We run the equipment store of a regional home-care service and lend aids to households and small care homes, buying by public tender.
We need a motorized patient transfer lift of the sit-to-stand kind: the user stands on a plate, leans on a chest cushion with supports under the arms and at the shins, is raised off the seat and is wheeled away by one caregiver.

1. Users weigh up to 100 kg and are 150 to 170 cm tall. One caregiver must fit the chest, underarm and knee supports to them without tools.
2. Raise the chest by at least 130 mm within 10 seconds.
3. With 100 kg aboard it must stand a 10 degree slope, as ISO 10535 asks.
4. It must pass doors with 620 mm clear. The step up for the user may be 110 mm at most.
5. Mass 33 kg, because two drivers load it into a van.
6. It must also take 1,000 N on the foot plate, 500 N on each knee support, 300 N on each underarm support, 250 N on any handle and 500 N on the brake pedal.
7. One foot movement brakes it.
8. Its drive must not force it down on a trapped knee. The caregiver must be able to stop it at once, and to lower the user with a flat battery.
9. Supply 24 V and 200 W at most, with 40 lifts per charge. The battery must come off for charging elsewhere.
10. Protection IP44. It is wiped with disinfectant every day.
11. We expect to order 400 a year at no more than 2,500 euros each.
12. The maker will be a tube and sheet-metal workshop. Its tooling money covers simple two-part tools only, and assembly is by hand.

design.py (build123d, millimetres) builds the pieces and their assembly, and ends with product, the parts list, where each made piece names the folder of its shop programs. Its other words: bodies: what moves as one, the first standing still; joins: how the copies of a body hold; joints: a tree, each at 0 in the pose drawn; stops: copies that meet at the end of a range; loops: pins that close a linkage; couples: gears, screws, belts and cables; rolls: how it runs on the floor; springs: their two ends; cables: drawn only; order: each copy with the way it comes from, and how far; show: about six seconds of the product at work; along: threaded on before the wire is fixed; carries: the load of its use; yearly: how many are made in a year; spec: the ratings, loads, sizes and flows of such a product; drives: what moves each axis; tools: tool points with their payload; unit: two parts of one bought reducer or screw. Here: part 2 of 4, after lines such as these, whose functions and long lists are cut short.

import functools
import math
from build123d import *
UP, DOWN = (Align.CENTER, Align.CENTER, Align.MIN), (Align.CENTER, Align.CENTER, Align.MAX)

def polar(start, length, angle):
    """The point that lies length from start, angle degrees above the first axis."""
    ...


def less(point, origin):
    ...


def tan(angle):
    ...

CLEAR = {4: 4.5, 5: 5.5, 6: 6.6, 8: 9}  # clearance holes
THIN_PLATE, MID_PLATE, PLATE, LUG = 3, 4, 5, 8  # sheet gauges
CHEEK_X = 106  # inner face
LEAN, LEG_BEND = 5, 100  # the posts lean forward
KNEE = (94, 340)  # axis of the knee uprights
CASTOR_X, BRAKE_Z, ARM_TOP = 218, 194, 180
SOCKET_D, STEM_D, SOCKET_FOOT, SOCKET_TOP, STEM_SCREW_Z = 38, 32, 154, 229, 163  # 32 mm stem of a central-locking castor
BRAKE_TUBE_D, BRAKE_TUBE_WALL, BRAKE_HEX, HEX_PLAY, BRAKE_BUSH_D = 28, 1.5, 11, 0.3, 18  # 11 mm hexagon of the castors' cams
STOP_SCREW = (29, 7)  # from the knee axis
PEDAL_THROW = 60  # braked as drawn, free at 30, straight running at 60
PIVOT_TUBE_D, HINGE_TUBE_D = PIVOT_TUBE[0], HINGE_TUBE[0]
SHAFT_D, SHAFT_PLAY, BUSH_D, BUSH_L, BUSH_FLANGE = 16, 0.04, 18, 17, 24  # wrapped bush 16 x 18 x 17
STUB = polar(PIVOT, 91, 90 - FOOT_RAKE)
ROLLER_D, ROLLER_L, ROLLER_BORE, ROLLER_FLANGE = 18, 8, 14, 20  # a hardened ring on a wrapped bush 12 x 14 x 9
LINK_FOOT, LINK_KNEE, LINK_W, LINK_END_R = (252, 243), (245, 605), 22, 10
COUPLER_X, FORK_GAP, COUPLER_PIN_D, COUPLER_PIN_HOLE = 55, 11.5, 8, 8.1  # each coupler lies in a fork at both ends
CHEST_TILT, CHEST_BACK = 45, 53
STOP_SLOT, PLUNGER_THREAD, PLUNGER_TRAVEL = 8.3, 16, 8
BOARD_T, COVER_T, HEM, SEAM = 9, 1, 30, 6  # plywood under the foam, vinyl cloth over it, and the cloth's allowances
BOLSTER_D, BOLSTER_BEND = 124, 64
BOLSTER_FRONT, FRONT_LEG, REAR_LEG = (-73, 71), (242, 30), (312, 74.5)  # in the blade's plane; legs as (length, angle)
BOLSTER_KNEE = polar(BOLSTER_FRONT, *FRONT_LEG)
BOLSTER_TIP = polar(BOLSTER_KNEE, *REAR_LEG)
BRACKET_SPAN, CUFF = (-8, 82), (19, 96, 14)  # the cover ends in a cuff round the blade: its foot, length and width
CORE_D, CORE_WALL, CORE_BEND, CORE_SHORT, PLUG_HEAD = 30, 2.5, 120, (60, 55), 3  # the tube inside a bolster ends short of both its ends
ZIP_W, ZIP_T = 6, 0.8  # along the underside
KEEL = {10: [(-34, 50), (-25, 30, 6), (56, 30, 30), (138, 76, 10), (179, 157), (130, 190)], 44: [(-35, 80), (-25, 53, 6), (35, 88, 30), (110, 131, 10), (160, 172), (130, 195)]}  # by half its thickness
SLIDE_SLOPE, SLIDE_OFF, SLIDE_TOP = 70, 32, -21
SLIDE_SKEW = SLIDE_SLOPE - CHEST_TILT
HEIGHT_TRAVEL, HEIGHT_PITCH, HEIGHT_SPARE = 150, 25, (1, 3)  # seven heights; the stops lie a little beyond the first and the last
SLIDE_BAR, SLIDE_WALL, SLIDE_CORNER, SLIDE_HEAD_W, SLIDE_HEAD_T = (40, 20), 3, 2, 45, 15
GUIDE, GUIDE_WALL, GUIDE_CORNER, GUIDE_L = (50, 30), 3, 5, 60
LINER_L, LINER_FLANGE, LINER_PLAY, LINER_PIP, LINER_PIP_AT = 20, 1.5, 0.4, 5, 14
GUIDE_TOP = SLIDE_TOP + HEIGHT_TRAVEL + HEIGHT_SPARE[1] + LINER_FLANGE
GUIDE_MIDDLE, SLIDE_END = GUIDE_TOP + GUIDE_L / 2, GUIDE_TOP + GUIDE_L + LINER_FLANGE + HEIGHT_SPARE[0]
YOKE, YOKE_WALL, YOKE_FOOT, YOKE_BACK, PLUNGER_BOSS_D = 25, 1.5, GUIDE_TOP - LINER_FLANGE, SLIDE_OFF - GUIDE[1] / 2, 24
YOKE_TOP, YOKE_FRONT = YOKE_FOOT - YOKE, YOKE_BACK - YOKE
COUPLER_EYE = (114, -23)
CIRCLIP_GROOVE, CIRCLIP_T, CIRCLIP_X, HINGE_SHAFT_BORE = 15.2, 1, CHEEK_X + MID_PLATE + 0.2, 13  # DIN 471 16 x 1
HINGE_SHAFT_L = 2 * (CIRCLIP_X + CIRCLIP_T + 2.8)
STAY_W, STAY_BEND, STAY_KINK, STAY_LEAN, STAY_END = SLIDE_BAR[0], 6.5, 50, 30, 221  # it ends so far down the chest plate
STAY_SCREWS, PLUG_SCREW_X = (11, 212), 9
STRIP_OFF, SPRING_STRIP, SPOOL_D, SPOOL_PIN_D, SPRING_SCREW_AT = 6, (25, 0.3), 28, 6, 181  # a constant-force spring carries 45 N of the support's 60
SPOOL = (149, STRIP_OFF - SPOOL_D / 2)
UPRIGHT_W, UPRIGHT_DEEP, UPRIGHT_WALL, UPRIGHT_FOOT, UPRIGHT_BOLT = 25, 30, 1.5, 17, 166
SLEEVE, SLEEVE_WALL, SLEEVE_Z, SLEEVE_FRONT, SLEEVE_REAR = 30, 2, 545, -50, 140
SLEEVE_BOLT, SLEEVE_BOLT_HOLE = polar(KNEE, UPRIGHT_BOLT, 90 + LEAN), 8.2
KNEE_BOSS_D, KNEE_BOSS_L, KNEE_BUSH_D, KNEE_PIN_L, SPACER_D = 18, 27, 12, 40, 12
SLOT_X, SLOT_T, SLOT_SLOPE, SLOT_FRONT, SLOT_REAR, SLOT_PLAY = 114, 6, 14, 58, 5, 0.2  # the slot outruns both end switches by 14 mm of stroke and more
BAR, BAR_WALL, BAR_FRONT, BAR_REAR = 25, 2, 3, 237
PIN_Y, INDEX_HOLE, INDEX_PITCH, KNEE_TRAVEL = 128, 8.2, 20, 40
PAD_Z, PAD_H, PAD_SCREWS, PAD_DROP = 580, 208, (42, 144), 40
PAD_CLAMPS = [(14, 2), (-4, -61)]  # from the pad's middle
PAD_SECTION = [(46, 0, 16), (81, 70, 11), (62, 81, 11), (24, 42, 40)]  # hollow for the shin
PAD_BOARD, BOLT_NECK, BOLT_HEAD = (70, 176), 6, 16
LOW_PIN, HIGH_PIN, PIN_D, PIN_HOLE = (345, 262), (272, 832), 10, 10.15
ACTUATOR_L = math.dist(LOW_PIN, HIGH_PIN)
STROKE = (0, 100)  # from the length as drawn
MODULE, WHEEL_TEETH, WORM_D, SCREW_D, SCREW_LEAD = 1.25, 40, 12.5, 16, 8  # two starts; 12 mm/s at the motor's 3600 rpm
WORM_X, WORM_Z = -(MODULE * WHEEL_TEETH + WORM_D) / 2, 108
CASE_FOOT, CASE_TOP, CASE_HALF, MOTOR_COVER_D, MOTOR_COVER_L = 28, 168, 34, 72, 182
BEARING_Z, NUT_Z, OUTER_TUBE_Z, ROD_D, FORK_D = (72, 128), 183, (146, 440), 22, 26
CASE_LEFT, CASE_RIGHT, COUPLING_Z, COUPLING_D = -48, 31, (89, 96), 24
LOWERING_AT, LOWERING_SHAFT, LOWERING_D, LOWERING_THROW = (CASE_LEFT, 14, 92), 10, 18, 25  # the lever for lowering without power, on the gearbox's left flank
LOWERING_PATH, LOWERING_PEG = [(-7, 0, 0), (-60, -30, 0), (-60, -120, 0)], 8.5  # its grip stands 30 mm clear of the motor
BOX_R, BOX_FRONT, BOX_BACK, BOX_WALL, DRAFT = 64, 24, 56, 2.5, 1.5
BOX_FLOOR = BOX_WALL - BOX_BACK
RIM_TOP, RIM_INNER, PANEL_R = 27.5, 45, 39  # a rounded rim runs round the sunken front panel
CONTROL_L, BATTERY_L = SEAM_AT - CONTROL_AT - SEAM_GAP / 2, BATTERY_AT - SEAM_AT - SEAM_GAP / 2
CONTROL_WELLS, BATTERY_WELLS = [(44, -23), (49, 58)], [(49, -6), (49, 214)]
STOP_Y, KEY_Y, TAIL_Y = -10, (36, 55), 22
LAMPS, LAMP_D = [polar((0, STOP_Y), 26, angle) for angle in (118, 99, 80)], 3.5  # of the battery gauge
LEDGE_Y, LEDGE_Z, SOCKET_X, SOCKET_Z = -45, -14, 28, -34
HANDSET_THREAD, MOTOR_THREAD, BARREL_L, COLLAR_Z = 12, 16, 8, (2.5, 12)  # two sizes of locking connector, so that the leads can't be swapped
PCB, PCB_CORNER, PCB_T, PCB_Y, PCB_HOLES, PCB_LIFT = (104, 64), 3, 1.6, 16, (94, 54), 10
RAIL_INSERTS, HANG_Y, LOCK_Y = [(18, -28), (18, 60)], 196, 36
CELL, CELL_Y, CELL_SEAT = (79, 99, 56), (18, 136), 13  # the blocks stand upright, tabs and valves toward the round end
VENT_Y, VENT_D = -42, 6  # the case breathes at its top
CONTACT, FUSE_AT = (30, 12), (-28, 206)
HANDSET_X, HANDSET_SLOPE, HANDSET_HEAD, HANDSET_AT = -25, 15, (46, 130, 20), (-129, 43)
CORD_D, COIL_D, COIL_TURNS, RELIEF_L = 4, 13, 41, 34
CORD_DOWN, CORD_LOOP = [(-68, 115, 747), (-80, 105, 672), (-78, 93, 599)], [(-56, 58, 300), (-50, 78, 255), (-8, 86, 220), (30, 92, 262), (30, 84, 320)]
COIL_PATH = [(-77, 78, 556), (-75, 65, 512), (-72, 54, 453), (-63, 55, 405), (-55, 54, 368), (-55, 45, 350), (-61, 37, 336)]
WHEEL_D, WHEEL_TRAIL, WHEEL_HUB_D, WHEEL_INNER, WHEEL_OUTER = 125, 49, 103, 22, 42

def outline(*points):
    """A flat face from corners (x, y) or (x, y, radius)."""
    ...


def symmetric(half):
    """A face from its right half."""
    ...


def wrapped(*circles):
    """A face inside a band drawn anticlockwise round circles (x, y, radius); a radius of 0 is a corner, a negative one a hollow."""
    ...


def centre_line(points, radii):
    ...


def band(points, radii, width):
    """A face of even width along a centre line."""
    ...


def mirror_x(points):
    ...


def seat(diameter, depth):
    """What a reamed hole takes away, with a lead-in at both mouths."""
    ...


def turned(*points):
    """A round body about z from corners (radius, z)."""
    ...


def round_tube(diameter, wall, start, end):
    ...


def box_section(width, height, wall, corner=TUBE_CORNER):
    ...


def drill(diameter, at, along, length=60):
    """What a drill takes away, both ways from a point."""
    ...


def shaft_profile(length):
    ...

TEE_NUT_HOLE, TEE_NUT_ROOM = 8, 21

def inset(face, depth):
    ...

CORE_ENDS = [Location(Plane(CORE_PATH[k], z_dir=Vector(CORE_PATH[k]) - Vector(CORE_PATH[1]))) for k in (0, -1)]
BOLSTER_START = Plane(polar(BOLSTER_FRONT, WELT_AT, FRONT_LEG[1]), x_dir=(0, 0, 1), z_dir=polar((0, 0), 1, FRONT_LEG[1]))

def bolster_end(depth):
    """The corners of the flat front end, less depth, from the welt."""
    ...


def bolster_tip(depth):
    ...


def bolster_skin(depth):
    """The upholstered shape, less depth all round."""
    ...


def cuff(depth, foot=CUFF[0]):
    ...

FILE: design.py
def core_room():
    """The core tube with the heads of its plugs, as one full body."""
    ends = [(end * Pos(0, 0, PLUG_HEAD)).position for end in CORE_ENDS]
    with BuildPart() as room:
        with BuildSketch(Plane(ends[0], z_dir=Vector(BOLSTER_KNEE) - ends[0])):
            Circle(CORE_D / 2)
        sweep(path=centre_line([ends[0], BOLSTER_KNEE, ends[1]], [CORE_BEND]))
    return room.part


def bolster_middle(depth):
    """The upholstered shape's outline in the blade's plane, from the welt back, less depth."""
    with BuildSketch() as middle:
        add(band([BOLSTER_START.origin, BOLSTER_KNEE, BOLSTER_TIP], [BOLSTER_BEND], BOLSTER_D - 2 * depth))
        with Locations(Pos(BOLSTER_TIP) * Rot(0, 0, REAR_LEG[1] - 90)):
            add(outline(*bolster_tip(depth)[1:], *[(-p[0], *p[1:]) for p in bolster_tip(depth)[-2:0:-1]]))
        add(inset(outline(*next(iter(KEEL.values()))), depth))
    return middle.sketch


def cover_last(foot=CUFF[0]):
    """Half the foam and the cuff, above the seam's allowance."""
    with BuildPart() as last:
        add(bolster_skin(COVER_T) + cuff(COVER_T, foot))
        split(bisect_by=Plane.XY.offset(COVER_T), keep=Keep.TOP)
    return last.part


def cover_opening(foot=CUFF[0]):
    """What the turned-in allowance leaves open, in the blade's plane."""
    with BuildSketch() as opening:
        add(bolster_middle(COVER_T + SEAM))
        add(outline((BRACKET_SPAN[0], foot), (BRACKET_SPAN[1], foot), (BRACKET_SPAN[1], BOLSTER_FRONT[1]), (BRACKET_SPAN[0], BOLSTER_FRONT[1])))
    return opening.sketch


def make_bolster_cover_right_half():
    """Vinyl cloth. The halves are sewn together from the cuff round the front and along the top, and zipped along the underside."""
    with BuildPart() as half:
        add(bolster_skin(0) + cuff(0))
        split(bisect_by=Plane.XY, keep=Keep.TOP)
        add(cover_last(), mode=Mode.SUBTRACT)
        extrude(cover_opening(), amount=COVER_T, mode=Mode.SUBTRACT)
    return half.part


def make_bolster_cover_left_half():
    return mirror(make_bolster_cover_right_half(), Plane.XY)


def make_bolster_cover_end():
    """The round front panel: it hides the halves' seam, and is sewn on with the welt."""
    with BuildPart() as end:
        add(turned(*bolster_end(-COVER_T)))
        add(turned(*bolster_end(0)), mode=Mode.SUBTRACT)
    return end.part


def make_bolster_zip():
    with BuildPart() as zip_:
        extrude(bolster_middle(-ZIP_T), amount=ZIP_W / 2, both=True)
        extrude(bolster_middle(0), amount=ZIP_W / 2, both=True, mode=Mode.SUBTRACT)
        with BuildSketch():
            add(outline((BRACKET_SPAN[1] + 8, 0), (BOLSTER_TIP[0] + BOLSTER_D, 0), polar(BOLSTER_TIP, BOLSTER_D, REAR_LEG[1] - 90), BOLSTER_TIP, BOLSTER_KNEE, (BRACKET_SPAN[1] + 8, BOLSTER_FRONT[1])))
        extrude(amount=ZIP_W, both=True, mode=Mode.INTERSECT)
        with Locations(Pos(polar(BOLSTER_TIP, BOLSTER_D / 2 + 0.2, REAR_LEG[1] - 90)) * Rot(0, 0, REAR_LEG[1])):  # slider
            Box(14, 3, 9, align=(Align.MAX, Align.MAX, Align.CENTER))
    return zip_.part


# ---- Height slide
def on_slide(down, out):
    """A point of the chest support, in the slide's axes."""
    return polar(polar((0, 0), down, SLIDE_SKEW), out, 90 + SLIDE_SKEW)


def plate_back(along):
    """How far the chest plate's back lies toward the user, so far down the slide."""
    return CHEST_BACK / math.cos(math.radians(SLIDE_SKEW)) + along * tan(SLIDE_SKEW)


HEIGHT_HOLES = range(0, -HEIGHT_TRAVEL - 1, -HEIGHT_PITCH)  # from the plunger, with the support at its highest
SLIDE_HEAD_AT = (SLIDE_TOP - SLIDE_HEAD_T / 2, SLIDE_OFF - SLIDE_BAR[1] / 2 - 1)
SLIDE_HEAD_L = plate_back(SLIDE_HEAD_AT[0]) - SLIDE_HEAD_AT[1]
STAY_CORNER = (SLIDE_END + PLATE / 2, STAY_KINK)
STAY_LEG = ((plate_back(STAY_CORNER[0]) - STAY_KINK) * math.cos(math.radians(SLIDE_SKEW)) - PLATE / 2) / math.cos(math.radians(STAY_LEAN - SLIDE_SKEW))
STAY_PATH = [(SPRING_SCREW_AT - 9, STRIP_OFF + PLATE / 2), (STAY_CORNER[0], STRIP_OFF + PLATE / 2), STAY_CORNER, polar(STAY_CORNER, STAY_LEG, 90 + STAY_LEAN), on_slide(STAY_END, CHEST_BACK - PLATE / 2)]
STAY_HOLES = [*[((x, SLIDE_END + PLATE, SLIDE_OFF), (0, -1, 0)) for x in (PLUG_SCREW_X, -PLUG_SCREW_X)],
              *[((x, *on_slide(down, CHEST_BACK - PLATE)), (0, *on_slide(0, 1))) for x, down in mirror_x([STAY_SCREWS])]]  # mouth and direction


def make_yoke_tube():
    with BuildPart() as tube:
        extrude(box_section(YOKE, YOKE, YOKE_WALL), amount=CHEEK_X, both=True)
    return tube.part


def make_hinge_lug():
    """One arm of the yoke, from the hinge to the end of the yoke's tube."""
    with BuildPart() as lug:
        with BuildSketch():
            add(wrapped((0, 0, 15), (YOKE_TOP - 5, YOKE_FRONT + 3, 12), (YOKE_FOOT - 2, YOKE_FRONT + 2, 5), (YOKE_FOOT - 2, YOKE_BACK - 3, 5)))
            with Locations((31, 0), (56, 0), (81, 0)):
                Circle(8.5, mode=Mode.SUBTRACT)
        extrude(amount=MID_PLATE)
        add(seat(SHAFT_D, MID_PLATE), mode=Mode.SUBTRACT)
    return lug.part


def make_coupler_lug():
    """One side of a coupler's rear fork, on the front of the yoke's tube."""
    with BuildPart() as lug:
        extrude(wrapped((*COUPLER_EYE, LINK_END_R), (YOKE_FOOT - 2, YOKE_FRONT, 0), (YOKE_TOP + 1, YOKE_FRONT, 0)), amount=THIN_PLATE)
        with Locations(COUPLER_EYE):
            add(seat(COUPLER_PIN_HOLE, THIN_PLATE), mode=Mode.SUBTRACT)
    return lug.part


def make_guide_gusset():
    """It grips three faces of the yoke's tube, lies along the guide's side, and carries the spring's spool."""
    jaw, end, top = YOKE_TOP + 6, GUIDE_TOP + GUIDE_L - 3, SLIDE_OFF + 6  # the front jaw tapers to let the tilt link pass
    with BuildPart() as gusset:
        with BuildSketch():
            add(outline((YOKE_TOP, YOKE_BACK), (YOKE_FOOT, YOKE_BACK, 2), (YOKE_FOOT, YOKE_FRONT, 2), (jaw, YOKE_FRONT), (jaw, YOKE_FRONT - 3, 2), (jaw + 8, YOKE_FRONT - 7, 6),
                        (SPOOL[0] + 6, SPOOL[1] - 9, 12), (end, YOKE_BACK + 2, 10), (end, top, 2), (GUIDE_TOP, top, 6), (YOKE_TOP, YOKE_BACK + 5, 2)))
            with Locations((GUIDE_MIDDLE, SLIDE_OFF)):
                Circle(PLUNGER_BOSS_D / 2 + 4, mode=Mode.SUBTRACT)
            with Locations(SPOOL):
                Circle(SPOOL_PIN_D / 2 + 0.2, mode=Mode.SUBTRACT)
        extrude(amount=THIN_PLATE)
    return gusset.part


def make_slide_guide():
    """Along z from the plunger, as is the bar."""
    with BuildPart() as guide:
        extrude(box_section(*GUIDE, GUIDE_WALL, GUIDE_CORNER), amount=GUIDE_L / 2, both=True)
        add(drill(PLUNGER_THREAD + 0.5, (-GUIDE[0] / 2, 0, 0), (1, 0, 0), 10), mode=Mode.SUBTRACT)
        for end in (1, -1):  # for the liners' pips
            add(drill(LINER_PIP + 0.2, (0, 0, end * (GUIDE_L / 2 - LINER_PIP_AT)), (0, 1, 0)), mode=Mode.SUBTRACT)
    return guide.part


def make_plunger_boss():
    with BuildPart() as boss:
        Cylinder(PLUNGER_BOSS_D / 2, LUG, align=UP)
        Hole(PLUNGER_THREAD / 2)  # M16 x 1.5
    return boss.part


def make_hinge_shaft():
    with BuildPart() as shaft:
        add(turned(*shaft_profile(HINGE_SHAFT_L)))
        Hole(HINGE_SHAFT_BORE / 2)
        for start in (CIRCLIP_X, -CIRCLIP_X - CIRCLIP_T - 0.1):
            add(round_tube(SHAFT_D + 2, (SHAFT_D + 2 - CIRCLIP_GROOVE) / 2, start, start + CIRCLIP_T + 0.1), mode=Mode.SUBTRACT)
    return shaft.part


def make_slide_bar():
    with BuildPart() as bar:
        with BuildSketch(Plane.XY.offset(SLIDE_TOP - GUIDE_MIDDLE)):
            add(box_section(*SLIDE_BAR, SLIDE_WALL, SLIDE_CORNER))
        extrude(amount=SLIDE_END - SLIDE_TOP)
        for step in HEIGHT_HOLES:
            add(drill(INDEX_HOLE, (0, 0, step), (1, 0, 0)), mode=Mode.SUBTRACT)
    return bar.part


def make_slide_head():
    """It joins the bar's top to the chest plate, with a 5 mm TIG fillet along its top and both sides, and is the lower stop."""
    with BuildPart() as head:
        Box(SLIDE_HEAD_W, SLIDE_HEAD_T, SLIDE_HEAD_L + SLIDE_HEAD_T, align=UP)
        split(bisect_by=Plane((0, 0, SLIDE_HEAD_L), z_dir=(0, -tan(SLIDE_SKEW), 1)), keep=Keep.BOTTOM)
    return head.part


def make_slide_plug():
    with BuildPart() as plug:
        with BuildSketch():
            RectangleRounded(*[size - 2 * SLIDE_WALL - 0.2 for size in SLIDE_BAR], 1)
        extrude(amount=LUG)
        with GridLocations(2 * PLUG_SCREW_X, 0, 2, 1):
            Hole(2.5)  # M5
    return plug.part


def make_slide_stay():
    """It props the chest plate's foot on the bar's end, takes the spring's pull, and is the upper stop."""
    with BuildPart() as stay:
        extrude(Plane.YZ * band(STAY_PATH, [STAY_BEND + PLATE / 2] * 3, PLATE), amount=STAY_W / 2, both=True)
        for at, along in STAY_HOLES:
            add(drill(CLEAR[5], at, along, 2 * PLATE + 1), mode=Mode.SUBTRACT)
        add(drill(4, (0, SPRING_SCREW_AT, STRIP_OFF), (0, 0, 1), 2 * PLATE + 1), mode=Mode.SUBTRACT)  # M4
    return stay.part


# ---- Knee supports
UPRIGHT_L = (SLEEVE_Z - SLEEVE / 2 - KNEE[1]) / math.cos(math.radians(LEAN))  # from the pivot to the sleeve


def make_upright():
    with BuildPart() as upright:
        with BuildSketch(Plane.XY.offset(-UPRIGHT_FOOT)):
            add(box_section(UPRIGHT_W, UPRIGHT_DEEP, UPRIGHT_WALL))
        extrude(amount=UPRIGHT_FOOT + UPRIGHT_L + 5)
        split(bisect_by=Plane((0, 0, UPRIGHT_L), z_dir=(0, tan(LEAN), 1)), keep=Keep.BOTTOM)
        add(drill(KNEE_BOSS_D + 0.2, (0, 0, 0), (1, 0, 0)), mode=Mode.SUBTRACT)
        add(drill(SPACER_D + 0.2, (0, 0, UPRIGHT_BOLT), (1, 0, 0)), mode=Mode.SUBTRACT)
    return upright.part


def make_knee_boss():
    with BuildPart() as boss:
        Cylinder(KNEE_BOSS_D / 2, KNEE_BOSS_L, align=UP)
        add(seat(KNEE_BUSH_D, KNEE_BOSS_L), mode=Mode.SUBTRACT)
    return boss.part


def make_upright_spacer():
    return round_tube(SPACER_D, 1.5, 0, SLEEVE)


def upright_face(height, side):
    """A point on the upright's front (-1) or rear (1) face, from the knee axis."""
    return polar(polar((0, 0), height, 90 + LEAN), side * UPRIGHT_DEEP / 2, LEAN)


def make_slot_plate():
    rear, front = polar(less(STUB, KNEE), SLOT_REAR, SLOT_SLOPE), polar(less(STUB, KNEE), -SLOT_FRONT, SLOT_SLOPE)
    with BuildPart() as plate:
        with BuildSketch():
            add(wrapped((*upright_face(72, -1), 0), (*front, 17), (-42, -67, -50), (*upright_face(-14, -1), 0)))
            add(wrapped((*front, (ROLLER_D + SLOT_PLAY) / 2), (*rear, (ROLLER_D + SLOT_PLAY) / 2)), mode=Mode.SUBTRACT)
        extrude(amount=SLOT_T)
    return plate.part


def make_stop_lug():
    with BuildPart() as lug:
        extrude(wrapped((*STOP_SCREW, 9), (*upright_face(28, 1), 0), (*upright_face(-8, 1), 0)), amount=LUG)
        with Locations(STOP_SCREW):
            Hole(3)  # M6
    return lug.part


def make_sleeve():
    """Along z from the ring pin, as is the bar."""
    with BuildPart() as sleeve:
        with BuildSketch(Plane.XY.offset(SLEEVE_FRONT - PIN_Y)):
            add(box_section(SLEEVE, SLEEVE, SLEEVE_WALL))
        extrude(amount=SLEEVE_REAR - SLEEVE_FRONT)
        add(drill(INDEX_HOLE, (0, 0, 0), (0, 1, 0)), mode=Mode.SUBTRACT)
    return sleeve.part


def make_sleeve_ear():
    top, under = SLEEVE_Z + SLEEVE / 2 - 4 - SLEEVE_BOLT[1], SLEEVE_Z - SLEEVE / 2 - SLEEVE_BOLT[1]
    with BuildPart() as ear:
        with BuildSketch():
            add(outline((-40, top, 2), (-40, under, 8), (-11, -13, 10), (11, -13, 10), (24, under, 8), (58, under, 2), (58, top, 2)))
            Circle(SLEEVE_BOLT_HOLE / 2, mode=Mode.SUBTRACT)
        extrude(amount=THIN_PLATE)
    return ear.part


BAR_HOLES = range(-KNEE_TRAVEL, KNEE_TRAVEL + 1, INDEX_PITCH)


def make_knee_bar():
    with BuildPart() as bar:
        with BuildSketch(Plane.XY.offset(BAR_FRONT - PIN_Y)):
            add(box_section(BAR, BAR, BAR_WALL))
        extrude(amount=BAR_REAR - BAR_FRONT)
        for step in BAR_HOLES:
            add(drill(INDEX_HOLE, (0, 0, step), (0, 1, 0)), mode=Mode.SUBTRACT)
    return bar.part


def make_bar_plate():
    middle = SLEEVE_Z - PAD_Z
    with BuildPart() as plate:
        with BuildSketch():
            add(wrapped((*PAD_CLAMPS[0], 9), (-12, middle + 12, 5), (-12, middle - 12, 5), (*PAD_CLAMPS[1], 8), (12, middle - 12, 5)))
            with Locations(PAD_CLAMPS):  # for the square necks of DIN 603 bolts
                Rectangle(BOLT_NECK + 0.5, BOLT_NECK + 0.5, mode=Mode.SUBTRACT)
        extrude(amount=LUG)
    return plate.part


PAD_SLOTS = [(x, z + PAD_DROP / 2) for x, z in PAD_CLAMPS]


def make_pad_plate():
    with BuildPart() as plate:
        with BuildSketch():
            Rectangle(PAD_SCREWS[0] + 6, PAD_SCREWS[1] + 8)
            with GridLocations(*PAD_SCREWS, 2, 2):
                Circle(11)
                Circle(CLEAR[6] / 2, mode=Mode.SUBTRACT)
            with Locations(PAD_SLOTS):
                Rectangle(BOLT_NECK + 0.5, PAD_DROP + BOLT_NECK + 0.3, mode=Mode.SUBTRACT)
        extrude(amount=THIN_PLATE)
    return plate.part


def make_pad_board():
    with BuildPart() as board:
        with BuildSketch():
            RectangleRounded(*PAD_BOARD, 12)
            with GridLocations(*PAD_SCREWS, 2, 2):
                Circle(TEE_NUT_HOLE / 2, mode=Mode.SUBTRACT)
            with Locations(PAD_SLOTS):  # the heads of the clamp bolts run here
                SlotCenterToCenter(PAD_DROP, BOLT_HEAD + 1, rotation=90, mode=Mode.SUBTRACT)
        extrude(amount=BOARD_T)
    return board.part


def make_knee_pad():
    """Its back lies on z = 0, and the shin comes from +z."""
    with BuildPart() as pad:
        extrude(Plane.XZ * symmetric(PAD_SECTION), amount=PAD_H / 2, both=True)
        fillet(pad.edges().group_by(Axis.Y)[0] + pad.edges().group_by(Axis.Y)[-1], 9)
        with BuildSketch():
            RectangleRounded(*PAD_BOARD, 12)
        extrude(amount=BOARD_T, mode=Mode.SUBTRACT)
        with Locations((0, 0, BOARD_T)):
            with GridLocations(*PAD_SCREWS, 2, 2):
                Cylinder(TEE_NUT_ROOM / 2, 5, align=UP, mode=Mode.SUBTRACT)
    return pad.part


# ---- Control box and battery case
FRONT_SKIN = [(BOX_R, 0), (BOX_R - RIM_TOP * tan(DRAFT), RIM_TOP, 13), (RIM_INNER, RIM_TOP, 6), (PANEL_R, BOX_FRONT, 4), (0, BOX_FRONT)]
BACK_SKIN = [(BOX_R, 0), (BOX_R - BOX_BACK * tan(DRAFT), -BOX_BACK, 12), (0, -BOX_BACK)]
PANEL_T, LIP, LIP_H = 2.8, 1.2, 2
GASKET_D, GASKET_ROOM, GASKET_BEND, GROOVE_W, RIM_WALL = 1.6, 1.1, 2.5, 1.5, 3.5  # the back's lip presses a sponge cord into a groove of the front's rim
LIP_R = BOX_R - BOX_WALL + LIP / 2
INSERT_DEPTH, NOTCH_LEAN, SEAL_W, SEAL_SQUEEZED = 9, 3, 1.5, 0.8
WELL_D, WELL_FLOOR, PILOT = 8, 3.5, 2.8  # for 3.5 mm tapping screws
RING_GROOVE, RING_SQUEEZED = 6.5, 0.75  # for O-rings 4 x 1 round the shells' screws


def front_room(wall):
    top = BOX_FRONT - PANEL_T * wall / BOX_WALL
    return [(0, -1), (BOX_R - RIM_WALL + tan(0.6), -1), (BOX_R - RIM_WALL - (RIM_TOP - wall) * tan(0.6), RIM_TOP - wall, 13 - RIM_WALL), (RIM_INNER + 1, RIM_TOP - wall, 6 - wall), (PANEL_R + 0.5, top, 4 + wall), (0, top)]


def back_room(wall):
    return [(0, 3), (BOX_R - wall + 3 * tan(DRAFT), 3), (BOX_R - wall - (BOX_BACK - wall) * tan(DRAFT), wall - BOX_BACK, 12 - wall), (0, wall - BOX_BACK)]


def round_ended(profile, length, side):
    """A half profile run along y to a drafted end at length, and round the origin at the other end; side is 1 for the front, -1 for the back."""
    half = outline(*profile)
    with BuildPart() as body:
        revolve(Plane.XZ * half, Axis((0, 0, 0), (0, 0, -1)), 180)
        extrude(Plane.XZ * half, amount=length + 2, dir=(0, 1, 0))
        extrude(Plane.XZ * half.mirror(Plane.YZ), amount=length + 2, dir=(0, 1, 0))
        split(bisect_by=Plane((0, length, 0), z_dir=(0, 1, side * tan(DRAFT))), keep=Keep.BOTTOM)
    return body.part


def cone(at, diameter, start, end):
    """A drafted post or pin, diameter at the height start, that narrows toward the height end."""
    tip = diameter / 2 - abs(end - start) * tan(0.6)
    return Pos(*at) * turned((0, start), (diameter / 2, start), (tip, end), (0, end))


def front_skin(length):
    return round_ended([(0, 0), *FRONT_SKIN], length, 1)


def seam_face(length, off):
    """What lies inside the middle of the lip, and so much further out, on the parting plane."""
    return wrapped((0, 0, LIP_R + off), *[(side * (LIP_R - GASKET_BEND), length + LIP_R - BOX_R - GASKET_BEND, GASKET_BEND + off) for side in (1, -1)])


def room_of(profile, length, side, corner):
    """The inside of a shell, with the corners of its flat end rounded."""
    with BuildPart() as room:
        add(round_ended(profile, length, side))
        fillet([edge for edge in room.faces().sort_by(Axis.Y)[-1].edges() if side * edge.center().Z > 0], corner)
    return room.part


def gasket_groove(length):
    with BuildPart() as groove:
        extrude(seam_face(length, GROOVE_W / 2 + 0.03), amount=LIP_H + GASKET_ROOM, taper=0.6)
        extrude(seam_face(length, -GROOVE_W / 2 - 0.03), amount=LIP_H + GASKET_ROOM, taper=-0.6, mode=Mode.SUBTRACT)
    return groove.part


def front_shell(length, wells):
    with BuildPart() as shell:
        add(front_skin(length))
        add(room_of(front_room(BOX_WALL), length - RIM_WALL, 1, 1), mode=Mode.SUBTRACT)
        add(gasket_groove(length), mode=Mode.SUBTRACT)
        for at in mirror_x(wells):
            add(cone(at, 8.2, RIM_TOP - 2, 0))
            add(cone(at, PILOT, 0, RIM_TOP - 2.6), mode=Mode.SUBTRACT)
    return shell.part


def ledge(wall):
    """The step under the control box, where the plugs go in."""
    y, z = LEDGE_Y + wall, LEDGE_Z + wall
    return Solid.extrude(Plane.YZ.offset(-BOX_R) * outline((-70, z), (y + (SOCKET_Z - z) * tan(DRAFT), z), (y + (SOCKET_Z + 60) * tan(DRAFT), -60), (-70, -60)), (2 * BOX_R, 0, 0))


def insert_hole(at, bore):
    return Pos(*at, -BOX_BACK) * turned((0, 0), (bore / 2, 0), (bore / 2, INSERT_DEPTH), (0, INSERT_DEPTH))


def back_skin(length, wells, inserts, stepped):
    with BuildPart() as skin:
        add(round_ended([(0, 0), *BACK_SKIN], length, -1))
        if stepped:
            add(ledge(0), mode=Mode.SUBTRACT)
        for at in mirror_x(wells):
            add(cone(at, WELL_D + 0.4, -BOX_BACK, -WELL_FLOOR), mode=Mode.SUBTRACT)
        for at, bore in inserts:
            add(insert_hole(at, bore), mode=Mode.SUBTRACT)
    return skin.part


def back_shell(length, wells, inserts, stepped):
    with BuildPart() as room:
        add(room_of(back_room(BOX_WALL), length - BOX_WALL, -1, GASKET_BEND - LIP / 2 + 0.1))
        if stepped:
            add(ledge(BOX_WALL), mode=Mode.SUBTRACT)
    with BuildPart() as shell:
        add(back_skin(length, [], [], stepped))
        extrude(seam_face(length, LIP / 2), amount=LIP_H, taper=DRAFT)
        add(room.part, mode=Mode.SUBTRACT)
        for at in mirror_x(wells):
            add(cone(at, WELL_D + 4.4, BOX_FLOOR - 1, 0))
            add(cone(at, WELL_D + 0.4, -BOX_BACK, -WELL_FLOOR), mode=Mode.SUBTRACT)
            add(drill(3.9, (*at, 0), (0, 0, 1), 8), mode=Mode.SUBTRACT)
            add(cone(at, RING_GROOVE, 0, -RING_SQUEEZED), mode=Mode.SUBTRACT)
        for at, bore in inserts:
            add(cone(at, bore + 4.4, BOX_FLOOR - 1, INSERT_DEPTH + BOX_FLOOR))
            add(insert_hole(at, bore), mode=Mode.SUBTRACT)
        add(contact_notch(length, 2 * BOX_WALL), mode=Mode.SUBTRACT)
    return shell.part


def notch_outline(top):
    return symmetric([(CONTACT[0] / 2, -CONTACT[1]), (CONTACT[0] / 2 + (CONTACT[1] + top) * tan(NOTCH_LEAN), top)])


def contact_notch(length, reach):
    return Solid.extrude(Plane.XZ.offset(reach - length) * notch_outline(LIP_H + 1), (0, 2 * reach, 0))


CONTROL_INSERTS = [(at, 6) for at in mirror_x(RAIL_INSERTS)]
BATTERY_INSERTS = [((0, LOCK_Y), 6), ((0, HANG_Y), 5)]
PCB_POSTS = [(i * PCB_HOLES[0] / 2, PCB_Y + j * PCB_HOLES[1] / 2) for i in (1, -1) for j in (1, -1)]
LEDGE = Location(Plane((0, LEDGE_Y, SOCKET_Z), x_dir=(1, 0, 0), z_dir=(0, -1, -tan(DRAFT))))  # z points out of the box
LEDGE_HOLES = [(SOCKET_X, HANDSET_THREAD + 0.2), (0, 12.2), (-SOCKET_X, MOTOR_THREAD + 0.2)]
STOP_HOLE = 22.3  # for a 22 mm stop button


def make_control_front():
    with BuildPart() as shell:
        add(front_shell(CONTROL_L, CONTROL_WELLS))
        with BuildSketch(Plane.XY.offset(BOX_FRONT)):
            with Locations((0, STOP_Y)):
                Circle(STOP_HOLE / 2)
            with Locations((0, TAIL_Y)):
                SlotOverall(14, 3)  # for the keypad's tail
        extrude(amount=-2 * PANEL_T, mode=Mode.SUBTRACT)
    return shell.part

def control_back_moulding():
    with BuildPart() as shell:
        add(back_shell(CONTROL_L, CONTROL_WELLS, CONTROL_INSERTS, True))
        for at in PCB_POSTS:
            add(cone(at, 6, BOX_FLOOR - 1, BOX_FLOOR + PCB_LIFT))
            add(cone(at, 2.3, BOX_FLOOR + PCB_LIFT, BOX_FLOOR + 0.5), mode=Mode.SUBTRACT)
    return shell.part


def make_control_back():
    with BuildPart() as shell:
        add(control_back_moulding())
        for x, diameter in LEDGE_HOLES:
            add(LEDGE * drill(diameter, (x, 0, 0), (0, 0, 1), 8), mode=Mode.SUBTRACT)
    return shell.part


def make_battery_front():
    return front_shell(BATTERY_L, BATTERY_WELLS)


def make_battery_back():
    with BuildPart() as shell:
        add(back_shell(BATTERY_L, BATTERY_WELLS, BATTERY_INSERTS, False))
        for y in CELL_Y:  # a fence round each cell, and two ribs under it
            with BuildSketch(Plane.XY.offset(BOX_FLOOR - 1)):
                with Locations((0, y)):
                    with GridLocations(CELL[0] + 2, 0, 2, 1):
                        Rectangle(1.8, 22)
                    with GridLocations(0, CELL[1] + 2, 1, 2):
                        Rectangle(CELL[0] - 30, 1.8)
            extrude(amount=23, taper=0.5)
            with BuildSketch(Plane.XY.offset(BOX_FLOOR - 1)):
                with Locations((0, y)):
                    with GridLocations(40, 0, 2, 1):
                        Rectangle(1.8, CELL[1] - 12)
            extrude(amount=CELL_SEAT + 1, taper=0.5)
        add(cone(FUSE_AT, 6, BOX_FLOOR - 1, BOX_FLOOR + PCB_LIFT))
        add(cone(FUSE_AT, 2.3, BOX_FLOOR + PCB_LIFT, BOX_FLOOR + 0.5), mode=Mode.SUBTRACT)
        add(cone((0, VENT_Y), VENT_D, BOX_FLOOR, -BOX_BACK), mode=Mode.SUBTRACT)
    return shell.part


def make_control_board():
    with BuildPart() as board:
        with BuildSketch():
            RectangleRounded(*PCB, PCB_CORNER)
            with GridLocations(*PCB_HOLES, 2, 2):
                Circle(1.6, mode=Mode.SUBTRACT)
        extrude(amount=PCB_T)
    return board.part


# ---- Bought: electrics
def make_keypad():
    with BuildPart() as keypad:
        with BuildSketch():
            add(symmetric([(15, -1), (32, 12, 4), (32, KEY_Y[1] + 14, 31)]))
            with Locations((0, STOP_Y)):
                Circle(20, mode=Mode.SUBTRACT)
            with Locations(LAMPS):
                Circle(LAMP_D / 2, mode=Mode.SUBTRACT)
        extrude(amount=0.6)
        with BuildSketch(Plane.XY.offset(0.6)):
            with Locations([(0, y) for y in KEY_Y]):
                RectangleRounded(15, 15, 5)
        extrude(amount=0.8)
    return keypad.part


def make_gauge_lamp():
    """An LED in the keypad's layers, under its embossed window."""
    with BuildPart() as lamp:
        add(turned((0, 0), (LAMP_D / 2, 0), (LAMP_D / 2, 1.1, 0.5), (0, 1.1)))
    return lamp.part


def panel_seal(thread):
    """A flat ring, 1 mm thick, in the recess of a flange."""
    return round_tube(thread + 2 * SEAL_W, SEAL_W, 0, 1)


def sealed_neck(thread, length):
    """The corners of a threaded neck, out to the underside of its flange."""
    r = thread / 2
    return [(0, -length), (r, -length), (r, SEAL_SQUEEZED), (r + SEAL_W + 0.3, SEAL_SQUEEZED), (r + SEAL_W + 0.3, 0)]


def gasket(length):
    path = seam_face(length, 0).outer_wire()
    with BuildPart() as cord:
        with BuildSketch(Plane(path @ 0, z_dir=path % 0)):
            Circle(GASKET_D / 2)
        sweep(path=path)
    return cord.part


def make_box_gasket():
    return gasket(CONTROL_L)


def make_battery_gasket():
    return gasket(BATTERY_L)


def make_vent_patch():
    with BuildPart() as patch:
        Cylinder(7, 0.4, align=UP)
    return patch.part


def make_shell_ring():
    with BuildPart() as ring:
        Torus(2.5, 0.5)
    return ring.part


def make_stop_button():
    with BuildPart() as body:
        add(turned(*sealed_neck(22, 13), (14.5, 0), (14.5, 9, 1.2), (9.2, 9), (9.2, 2), (0, 2)))
    return body.part


def make_stop_head():
    with BuildPart() as head:
        add(turned((0, 7), (9, 7), (9, 15), (20, 15, 1.5), (20, 29, 6), (0, 30)))
        with BuildSketch(Plane.XY.offset(29)):  # arrows for the twist release
            for angle in (20, 140, 260):
                SlotArc(CenterArc((0, 0), 11.5, angle, 70), 1.8)
        extrude(amount=2, mode=Mode.SUBTRACT)
    return head.part


def ring_nut(thread, outside, height):
    with BuildPart() as nut:
        with BuildSketch():
            RegularPolygon(outside / 2, 8)
            Circle(thread / 2, mode=Mode.SUBTRACT)
        extrude(amount=height)
    return nut.part


def make_stop_nut():
    return ring_nut(22, 30, 6)


def make_stop_contacts():
    with BuildPart() as contacts:
        with Locations((0, 0, -13)):
            Box(29, 29, 6, align=DOWN)
            Box(20, 38, 32, align=DOWN)
    return contacts.part


def panel_socket(thread):
    """Its barrel has the neck's thread, for the plug's collar."""
    r = thread / 2
    with BuildPart() as socket:
        add(turned(*sealed_neck(thread, 13), (r + 2.5, 0), (r + 2.5, 2), (r, 2), (r, BARREL_L), (r - 2, BARREL_L), (r - 2, -3), (0, -3)))
        with Locations((0, r - 2.2, -3)):
            Box(2, 1.6, BARREL_L + 2, align=UP)  # key
    return socket.part


def plug_nose(thread):
    """From its tip, over the flange that the collar draws on to the barrel, to the collar's end."""
    r = thread / 2
    with BuildPart() as nose:
        add(turned((0, -2), (r - 2.55, -2), (r - 2.05, -1.5), (r - 2.05, BARREL_L), (r - 0.7, BARREL_L), (r - 0.7, BARREL_L + 2), (r - 2, BARREL_L + 2), (r - 2, COLLAR_Z[1] + 0.3), (0, COLLAR_Z[1] + 0.3)))
        with Locations((0, r - 2.2, -3)):
            Box(2.2, 1.8, BARREL_L + 3, align=UP, mode=Mode.SUBTRACT)
    return nose.part


def plug_collar(thread):
    r, (foot, top) = thread / 2, COLLAR_Z
    with BuildPart() as collar:
        add(turned((r, foot), (r + 2.2, foot), (r + 2.2, top, 0.8), (r - 1.9, top), (r - 1.9, BARREL_L + 2), (r, BARREL_L + 2)))
        with PolarLocations(r + 2.6, 12):
            Cylinder(1, top, align=UP, mode=Mode.SUBTRACT)  # flutes
    return collar.part


def ribbed(start, end, first, last, ribs):
    """A tapered strain relief along z."""
    step, points = (end - start) / ribs, [(0, start)]
    for k in range(ribs):
        r, z = first + (last - first) * k / (ribs - 1), start + k * step
        points += [(r - 1.2, z), (r - 1.2, z + step * 0.35), (r, z + step * 0.35), (r, z + step)]
    return turned(*points, (0, end))


HANDSET_PLUG_L, PLUG_BODY, ELBOW = 50, COLLAR_Z[1] + 0.3, (-28, 20)


def make_handset_plug():
    with BuildPart() as plug:
        add(plug_nose(HANDSET_THREAD))
        add(turned((0, PLUG_BODY), (7.5, PLUG_BODY), (7.5, 20, 2), (0, 20)))
        add(ribbed(20, HANDSET_PLUG_L, 6.5, 4.5, 5))
    return plug.part


def make_actuator_plug():
    with BuildPart() as plug:
        add(plug_nose(MOTOR_THREAD))
        add(turned((0, PLUG_BODY), (8.5, PLUG_BODY), (8.5, ELBOW[1] + 8, 3), (0, ELBOW[1] + 8)))
        with Locations(Pos(0, 0, ELBOW[1]) * Rot(90, 0, 0)):
            add(ribbed(0, -ELBOW[0], 7, 5.5, 4))
    return plug.part


def make_charge_socket():
    """For a 5.5 x 2.5 barrel plug."""
    with BuildPart() as socket:
        add(turned(*sealed_neck(12, 14), (8.5, 0), (8.5, 2), (3.15, 2), (3.15, -8), (1.2, -8), (1.2, 0), (0, 0)))
    return socket.part


def make_charge_nut():
    return ring_nut(12, 16, 3)


def contact_block():
    """Lies in the notch of a back shell, with a flange on each side of the wall; the wall's outer face is y = 0."""
    with BuildPart() as block:
        with Locations((0, 0.7, 0)):
            Box(CONTACT[0] + 6, 0.6 + BOX_WALL + 12, CONTACT[1] + 3, align=(Align.CENTER, Align.MAX, Align.MAX))
        with Locations((0, 0.05, 0)):
            Box(CONTACT[0] + 6, BOX_WALL + 0.5, CONTACT[1] + 3, align=(Align.CENTER, Align.MAX, Align.MAX), mode=Mode.SUBTRACT)
        extrude(Plane.XZ.offset(-0.05) * notch_outline(0), amount=BOX_WALL + 0.5, dir=(0, -1, 0))
        extrude(Plane.XZ.offset(BOX_WALL - LIP) * notch_outline(LIP_H), amount=LIP, dir=(0, -1, 0))  # carries the lip across the notch
    return block.part


BLADES, BLADE_SEAL, BLADE_SEAL_SUNK = [(8, -6), (-8, -6)], (27, 3, 9), 1.4  # as (x, z); a sponge pad round the blades is squeezed to 2 mm between plug and socket


def make_battery_plug():
    with BuildPart() as plug:
        add(contact_block())
        with Locations([(x, 5, z) for x, z in BLADES]):
            Box(6.3, 10, 0.8)
    return plug.part


def make_battery_socket():
    with BuildPart() as socket:
        add(contact_block())
        with Locations([(x, -4, z) for x, z in BLADES]):
            Box(7, 10, 0.8, mode=Mode.SUBTRACT)
        with Locations((0, 0.7 - BLADE_SEAL_SUNK, BLADES[0][1])):
            Box(*BLADE_SEAL, align=(Align.CENTER, Align.MIN, Align.CENTER), mode=Mode.SUBTRACT)
    return socket.part


def make_blade_seal():
    with BuildPart() as seal:
        with Locations((0, 0.7 - BLADE_SEAL_SUNK, BLADES[0][1])):
            Box(*BLADE_SEAL, align=(Align.CENTER, Align.MIN, Align.CENTER))
        with Locations([(x, 0, z) for x, z in BLADES]):
            Box(6.3, 10, 0.8, mode=Mode.SUBTRACT)
    return seal.part


def make_cell():
    with BuildPart() as cell:
        Box(*CELL, align=UP)
        fillet(cell.edges().filter_by(Axis.Y), 2)
        with Locations((28, CELL[1] / 2 + 3, 46), (-28, CELL[1] / 2 + 3, 46)):
            Box(4.8, 6, 0.8)  # tabs
    return cell.part


def make_cell_pad():
    with BuildPart() as pad:
        Box(60, 70, 8, align=UP)
    return pad.part


def make_fuse_holder():
    with BuildPart() as holder:
        Cylinder(5, 2, align=UP)
        with Locations((0, -11, 0)):
            Box(20, 13, 30, align=UP)
        Hole(1.6)
    return holder.part


HANDSET_TAIL = [(0, 0, 0, *HANDSET_HEAD[::2]), (-28, -4, 17, 37, 19), (-50, -19, 42, 28, 18)]  # y, z, droop, width, thickness
HANDSET_RELIEF = Pos(0, *HANDSET_AT) * Pos(0, *HANDSET_TAIL[-1][:2]) * Rot(90 + HANDSET_TAIL[-1][2], 0, 0)


def make_handset():
    """About the hinge tube, on which its hook clips."""
    (width, length, thick), (y, z) = HANDSET_HEAD, HANDSET_AT
    with BuildPart() as handset:
        with BuildSketch(Plane.XY.offset(z)):
            add(symmetric([(width / 2, y), (width / 2, y + length, 18)]))
        extrude(amount=thick / 2, both=True)
        fillet([e for e in handset.edges() if e.center().Y > y + 1 and abs(e.center().Z - z) > 1], 6)
        with BuildSketch(Plane.XY.offset(z)):  # the seam of its two shells
            add(symmetric([(width, y + 2), (width, y + length + 2)]))
            add(symmetric([(width / 2 - 0.5, y), (width / 2 - 0.5, y + length - 0.5, 17.5)]), mode=Mode.SUBTRACT)
        extrude(amount=0.3, both=True, mode=Mode.SUBTRACT)
        for along, drop, droop, wide, deep in HANDSET_TAIL:
            with BuildSketch(Plane(Pos(0, y + along, z + drop) * Rot(90 + droop, 0, 0))):
                RectangleRounded(wide, deep, 6)
        loft()
        with Locations(HANDSET_RELIEF):
            add(turned((0, 0), (7.5, 0), (6.5, 12), (0, 12)))
            add(ribbed(12, RELIEF_L, 6.2, 4, 4))
        with BuildSketch(Plane.YZ):
            Circle(HINGE_TUBE_D / 2 + 2.5)
            add(outline((-17.5, 0), (-13, 0), (-11, z - 5), (-17, z - 5)))
            Circle(HINGE_TUBE_D / 2, mode=Mode.SUBTRACT)
            with Locations((0, -4)):
                Rectangle(40, 20, align=(Align.CENTER, Align.MAX), mode=Mode.SUBTRACT)
        extrude(amount=8, both=True)
    return handset.part


def make_handset_keys():
    with BuildPart() as keys:
        with BuildSketch():
            add(symmetric([(16, 8, 3), (16, HANDSET_HEAD[1] - 8, 12)]))
        extrude(amount=0.5)
        with BuildSketch(Plane.XY.offset(0.5)):
            with Locations((0, 38), (0, 74)):
                RectangleRounded(20, 26, 7)
        extrude(amount=0.8)
    return keys.part


def handset_lead():
    """Down the left rail, from the handset to the coil."""
    start = Plane(HANDSET * HANDSET_RELIEF * Pos(0, 0, RELIEF_L))
    return Edge.make_spline([start.origin, *map(Vector, CORD_DOWN)], [start.z_dir, Vector(COIL_PATH[0]) - Vector(CORD_DOWN[-1])])


def cord_line():
    """Through the coil, and round the pivot tube to the plug."""
    spine, points = Edge.make_spline([Vector(p) for p in COIL_PATH]), []
    for k in range(8 * COIL_TURNS + 1):
        at, ahead = spine.position_at(k / (8 * COIL_TURNS)), spine.tangent_at(k / (8 * COIL_TURNS))
        across = ahead.cross(Vector(0, 1, -0.3)).normalized()
        u, v = polar((0, 0), COIL_D / 2, 45 * k)
        points.append(at + across * u + ahead.cross(across) * v)
    coil, lead, end = Edge.make_spline(points), handset_lead(), Plane(HANDSET_SOCKET * Pos(0, 0, HANDSET_PLUG_L))
    down = Edge.make_spline([lead @ 1, coil @ 0 + coil % 0 * -5 + spine % 0 * -7, coil @ 0], [lead % 1, coil % 0], scale=False)
    loop = Edge.make_spline([coil @ 1, coil @ 1 + coil % 1 * 5 + spine % 1 * 7, *map(Vector, CORD_LOOP), end.origin], [coil % 1, -end.z_dir], scale=False)
    return Wire([down, coil, loop])


def make_handset_cord():
    path = cord_line()
    with BuildPart() as cord:
        with BuildSketch(Plane(path @ 0, z_dir=path % 0)):
            Circle(CORD_D / 2)
        sweep(path=path)
    return cord.part


# ---- Bought: the actuator, in its parts
CASE_SCREWS = [(x, z) for x in (-40, 24) for z in (CASE_FOOT + 12, CASE_TOP - 12)]
MOTOR = Pos(WORM_X, 0, WORM_Z) * Rot(90, 0, 0)  # z runs from the worm toward the motor's far end
MOTOR_FACE, MOTOR_L, MOTOR_D = 36, 132, 63
LEAD_D, LEAD_ENTRY, LEAD_RELIEF_L, TERMINAL = 7, (WORM_X, -CASE_HALF, 153), 24, (16, 9, 12)
TUBE_PEG = (6, (0, -19, 157), (0, 1, 0))  # keys the outer tube into the housing
SCREW_KEY = (6.25, 0, COUPLING_Z[1] - 6)  # the coupling slides on a key of the screw
SWITCH_Z = (NUT_Z + STROKE[0] - 17.2, NUT_Z + STROKE[1] + 37.2)


def tube_section(wall):
    """The outer tube's outline less a wall: round, with a channel at the back for the switches."""
    return wrapped((0, 0, 19.5 - wall), (0, 22, 11 - wall))


def make_terminal_block():
    with BuildPart() as block:
        Box(*TERMINAL, align=(Align.CENTER, Align.MIN, Align.CENTER))
    return block.part


def fork(height):
    with BuildPart() as end:
        Cylinder(FORK_D / 2, height, align=UP)
        Sphere(FORK_D / 2)
        with Locations((0, 0, 17)):
            Box(LUG + 0.6, 40, 40, align=DOWN, mode=Mode.SUBTRACT)
        with Locations((FORK_D / 2 + 3, 0, 14), (-FORK_D / 2 - 3, 0, 14)):
            Box(10, 40, 40, align=DOWN, mode=Mode.SUBTRACT)
        add(drill(PIN_HOLE, (0, 0, 0), (1, 0, 0)), mode=Mode.SUBTRACT)
    return end.part


REAR_CUP = [(0, CASE_FOOT + 4), (19, CASE_FOOT + 4), (19, CASE_FOOT + 12), (15, CASE_FOOT + 12), (15, BEARING_Z[0] - 8), (19, BEARING_Z[0] - 8), (19, BEARING_Z[0] + 10)]


def make_rear_clevis():
    with BuildPart() as clevis:
        add(fork(CASE_FOOT + 4))
        add(turned(*REAR_CUP, (16, BEARING_Z[0] + 10), (16, BEARING_Z[0]), (12, BEARING_Z[0]), (12, CASE_FOOT + 16), (0, CASE_FOOT + 16)))
    return clevis.part


@functools.cache
def gear_case():
    with BuildPart() as case:
        with BuildSketch(Plane.XY.offset(CASE_FOOT)):
            add(outline((CASE_LEFT, -CASE_HALF, 12), (CASE_RIGHT, -CASE_HALF, 12), (CASE_RIGHT, CASE_HALF + 4, 12), (CASE_LEFT, CASE_HALF + 4, 12)))
        extrude(amount=CASE_TOP - CASE_FOOT)
        fillet(case.edges().group_by(Axis.Z)[0] + case.edges().group_by(Axis.Z)[-1], 7)
        with Locations(MOTOR):
            add(turned((0, 20), (MOTOR_COVER_D / 2, 20), (MOTOR_COVER_D / 2, MOTOR_COVER_L, 9), (18, MOTOR_COVER_L), (17, MOTOR_COVER_L - 1.5), (9, MOTOR_COVER_L - 1.5), (8, MOTOR_COVER_L), (0, MOTOR_COVER_L)))
        for foot, top in ((CASE_FOOT + 20, BEARING_Z[0] - 10), (BEARING_Z[0] + 12, BEARING_Z[1] - 2)):  # the rooms between its bulkheads
            with BuildSketch(Plane.XY.offset(foot)):
                add(outline((-45, 3 - CASE_HALF, 9), (28, 3 - CASE_HALF, 9), (28, CASE_HALF + 1, 9), (-45, CASE_HALF + 1, 9)))
            extrude(amount=top - foot, mode=Mode.SUBTRACT)
        with Locations(MOTOR):
            add(turned((0, 22), (12, 22), (12, MOTOR_FACE), (MOTOR_D / 2, MOTOR_FACE), (MOTOR_D / 2, MOTOR_FACE + 12), (33.5, MOTOR_FACE + 12), (33.5, MOTOR_COVER_L - 4, 6), (0, MOTOR_COVER_L - 4)), mode=Mode.SUBTRACT)
        add(turned((0, 0), (FORK_D / 2, 0), (FORK_D / 2, CASE_FOOT + 4), *REAR_CUP[1:], (14, BEARING_Z[0] + 10), (14, BEARING_Z[1]), (16, BEARING_Z[1]), (16, BEARING_Z[1] + 10), (13, BEARING_Z[1] + 10), (13, CASE_TOP), (0, CASE_TOP)), mode=Mode.SUBTRACT)
        extrude(Plane.XY.offset(OUTER_TUBE_Z[0]) * tube_section(0), amount=30, mode=Mode.SUBTRACT)
        add(drill(*TUBE_PEG, 3))
        add(drill(LOWERING_SHAFT + 0.1, LOWERING_AT, (1, 0, 0), 8), mode=Mode.SUBTRACT)
        add(drill(3, Vector(LOWERING_AT) + Vector(-1, 0, LOWERING_PEG), (1, 0, 0), 4))  # stops the lowering lever
        add(drill(8, (0, 24, 135), (0, 0, 1), 30), mode=Mode.SUBTRACT)  # for the switches' wires
        add(drill(LEAD_D, LEAD_ENTRY, (0, 1, 0), 12), mode=Mode.SUBTRACT)
        with Locations((WORM_X, 10 - CASE_HALF, BEARING_Z[1] - 4)):  # way for its cores
            Box(TERMINAL[0], 14, 35, align=UP, mode=Mode.SUBTRACT)
        for x, z in CASE_SCREWS:
            add(drill(4.2, (x, 0, z), (0, 1, 0), 32), mode=Mode.SUBTRACT)
            add(drill(4.5, (x, 5, z), (0, 1, 0), 10), mode=Mode.SUBTRACT)
            add(drill(8.5, (x, 26, z), (0, 1, 0), 40), mode=Mode.SUBTRACT)
    return case.part


def make_gear_housing():
    return split(gear_case(), Plane.XZ, Keep.TOP)


def make_gear_cover():
    return split(gear_case(), Plane.XZ, Keep.BOTTOM)


def make_motor_stator():
    """Steel can with its two magnets, end shields and sleeve bearings."""
    end = MOTOR_FACE + MOTOR_L
    with BuildPart() as stator:
        add(turned((4.05, MOTOR_FACE), (MOTOR_D / 2, MOTOR_FACE), (MOTOR_D / 2, end, 4), (4.05, end), (4.05, end - 8), (29.5, end - 8), (29.5, end - 20), (23, end - 20), (23, MOTOR_FACE + 40), (29.5, MOTOR_FACE + 40), (29.5, MOTOR_FACE + 8), (4.05, MOTOR_FACE + 8)))
    return stator.part


def make_motor_rotor():
    """Armature, commutator and the worm, which is drawn at its pitch circle."""
    end, r = MOTOR_FACE + MOTOR_L, WORM_D / 2 - 0.1
    with BuildPart() as rotor:
        add(turned((0, -16), (r, -16), (r, 16), (4, 16), (4, MOTOR_FACE + 8.2), (11, MOTOR_FACE + 8.2), (11, MOTOR_FACE + 28), (22.4, MOTOR_FACE + 40), (22.4, end - 20), (7, end - 12), (7, end - 8.2), (4, end - 8.2), (4, end - 1), (0, end - 1)))
    return rotor.part


def saw_teeth():
    """The load presses their steep flanks together; a screw that has no load on it stays behind, and the wheel rides over the ramps."""
    with BuildPart() as teeth:
        for angle in range(0, 360, 60):
            extrude(Rot(0, 0, angle) * (Plane.YZ.offset(9.5) * outline((-3, COUPLING_Z[1]), (3, COUPLING_Z[1]), (3, COUPLING_Z[1] + 2.5))), amount=1.8, both=True)
    return teeth.part


def make_worm_wheel():
    """It turns freely on the screw, and drives it through the safety coupling."""
    r, hub, bore = MODULE * WHEEL_TEETH / 2 - 0.1, COUPLING_D / 2, 6.05
    with BuildPart() as wheel:
        add(turned((bore, COUPLING_Z[1]), (hub, COUPLING_Z[1]), (hub, WORM_Z - 8), (r, WORM_Z - 8), (r, WORM_Z + 8), (9, WORM_Z + 8), (9, BEARING_Z[1]), (bore, BEARING_Z[1])))
        add(saw_teeth(), mode=Mode.SUBTRACT)
    return wheel.part


def make_safety_coupling():
    """Its groove takes the fork of the lowering lever."""
    (foot, top), r = COUPLING_Z, COUPLING_D / 2
    with BuildPart() as coupling:
        add(turned((6.05, foot), (r, foot), (r, foot + 2), (r - 2, foot + 2), (r - 2, top - 2), (r, top - 2), (r, top), (6.05, top)))
        add(saw_teeth())
        with Locations(SCREW_KEY):
            Box(3.1, 4.1, 12, mode=Mode.SUBTRACT)
    return coupling.part


def make_coupling_spring():
    return round_tube(18, 1.4, BEARING_Z[0] + 10, COUPLING_Z[0])


def make_lead_screw():
    top, journal = NUT_Z + STROKE[1] + 36, 12.01 / 2  # the bearings are pressed on
    with BuildPart() as screw:
        add(turned((0, BEARING_Z[0]), (journal, BEARING_Z[0]), (journal, BEARING_Z[1] + 10), (SCREW_D / 2, BEARING_Z[1] + 10), (SCREW_D / 2, top - 1), (SCREW_D / 2 - 1, top), (0, top)))
        with Locations(SCREW_KEY):
            Box(2, 4, 11.8)
    return screw.part


def make_bearing_inner():
    return round_tube(18.4, 3.2, 0, 10)


def make_bearing_outer():
    return round_tube(32, 6.75, 0, 10)


def make_drive_nut():
    """The rod, keyed to its fork, keeps it from turning; its flange works the end switches."""
    with BuildPart() as nut:
        add(turned((SCREW_D / 2 + 0.1, 6), (13, 6), (13, 0), (16.8, 0), (16.8, 20), (ROD_D / 2 - 1.5, 20), (ROD_D / 2 - 1.5, 34), (SCREW_D / 2 + 0.1, 34)))
    return nut.part


def make_backup_nut():
    return round_tube(26.08, 4.84, -2, 6)


def make_rod():
    return round_tube(ROD_D, 1.5, NUT_Z + 20, ACTUATOR_L - 26)


def make_rod_fork():
    with BuildPart() as end:
        add(fork(26))
        with Locations((0, 0, 26)):
            Cylinder(ROD_D / 2 - 1.5, 20, align=UP)
    return end.part


def make_lowering_lever():
    """Emergency lowering: while it is held up it draws the coupling out of the wheel, and the load turns the screw back against a damper."""
    r, hub = LOWERING_SHAFT / 2, LOWERING_PEG + 3.5  # its fork, the damper and the worm's load brake are left out
    with BuildPart() as lever:
        with BuildSketch(Plane(LOWERING_PATH[0], z_dir=Vector(LOWERING_PATH[1]) - Vector(LOWERING_PATH[0]))):
            Circle(LOWERING_D / 2)
        sweep(path=centre_line(LOWERING_PATH, [20]))
        fillet(lever.edges().sort_by(Axis.Y)[0], 5)
        with Locations(Plane.YZ):
            add(turned((0, -14), (hub, -14, 3), (hub, -0.2), (r, -0.2), (r, 3.2), (r + 2, 3.2), (r + 2, 6), (r, 6), (r, 30), (0, 30)))
        with BuildSketch(Plane.YZ):
            SlotArc(Edge.make_three_point_arc(*[polar((0, 0), LOWERING_PEG, 90 + share * LOWERING_THROW) for share in (0, 0.5, 1)]), 3.1)
        extrude(amount=3.5, dir=(-1, 0, 0), mode=Mode.SUBTRACT)
    return lever.part


def make_tube_seal():
    with BuildPart() as seal:
        extrude(tube_section(-3), amount=10)
        chamfer(seal.edges().group_by(Axis.Z)[-1], 1.5)
        extrude(tube_section(0), amount=10, mode=Mode.SUBTRACT)
    return seal.part


def make_lead_relief():
    """Moulded on the lead, and clamped in the housing."""
    with BuildPart() as relief:
        add(ribbed(0, LEAD_RELIEF_L, 6.4, 5.4, 4))
        Hole(LEAD_D / 2)
    return relief.part


def make_outer_tube():
    with BuildPart() as tube:
        with BuildSketch(Plane.XY.offset(OUTER_TUBE_Z[0])):
            add(tube_section(0))
            Circle(17, mode=Mode.SUBTRACT)
            with Locations((0, 20)):
                RectangleRounded(12.6, 21, 2, mode=Mode.SUBTRACT)
            with Locations((5.2, 27.8), (-5.2, 27.8)):
                Rectangle(3, 1)  # lips that keep the switches' strip
        extrude(amount=OUTER_TUBE_Z[1] - OUTER_TUBE_Z[0])
        add(drill(*TUBE_PEG, 8), mode=Mode.SUBTRACT)
    return tube.part


def make_rod_guide():
    """The cap that guides and wipes the rod."""
    with BuildPart() as guide:
        extrude(tube_section(0), amount=6)
        chamfer(guide.edges().group_by(Axis.Z)[-1], 2)
        Cylinder(17.04, 16, align=DOWN)
        Hole(ROD_D / 2 + 0.05)
    return guide.part


def make_switch_strip():
    """A strip in the tube's channel, with an end switch and its diode at each end of the stroke."""
    with BuildPart() as strip:
        with Locations((0, 29.2, OUTER_TUBE_Z[0])):
            Box(10.4, 1.6, OUTER_TUBE_Z[1] - OUTER_TUBE_Z[0] - 1.5, align=UP)
        for z, way in zip(SWITCH_Z, (1, -1)):
            with Locations((0, 23.9, z)):
                Box(6.4, 10, 20)
            with Locations((0, 18.5, z + way * 13.5)):
                Box(3, 9, 7)  # plunger
    return strip.part


# ---- Bought: castors
def make_castor_stem():
    with BuildPart() as stem:
        add(turned((0, 112), (13, 112), (13, 118), (10, 118), (10, 151), (20, 151), (20, SOCKET_FOOT), (STEM_D / 2 - 0.1, SOCKET_FOOT), (STEM_D / 2 - 0.1, 219), (STEM_D / 2 - 1, 220), (0, 220)))
        add(drill(20.2, (0, 0, BRAKE_Z), (1, 0, 0)), mode=Mode.SUBTRACT)
        add(drill(8, (0, 0, STEM_SCREW_Z), (1, 0, 0)), mode=Mode.SUBTRACT)
        add(drill(8, (0, 0, STEM_SCREW_Z), (0, 1, 0)), mode=Mode.SUBTRACT)
        with BuildSketch(Plane.YZ):  # the cam's nose moves in this pocket
            with Locations((0, BRAKE_Z)):
                add(outline((2, 0), polar((0, 0), 2, 180 - PEDAL_THROW), polar(polar((0, 0), 15, -90 - PEDAL_THROW), 2, 180 - PEDAL_THROW), polar((0, 0), 16, -90 - PEDAL_THROW / 2), (2, -15)))
        extrude(amount=3.2, both=True, mode=Mode.SUBTRACT)
    return stem.part


def make_castor_cam():
    with BuildPart() as cam:
        with BuildSketch(Plane.YZ):
            Circle(10)
        extrude(amount=11, both=True)
        Box(6, 4, 13, align=DOWN)
        with BuildSketch(Plane.YZ):
            RegularPolygon(BRAKE_HEX / 2 + 0.05, 6, major_radius=False)
        extrude(amount=12, both=True, mode=Mode.SUBTRACT)
    return cam.part


AXLE = (WHEEL_TRAIL, WHEEL_D / 2)
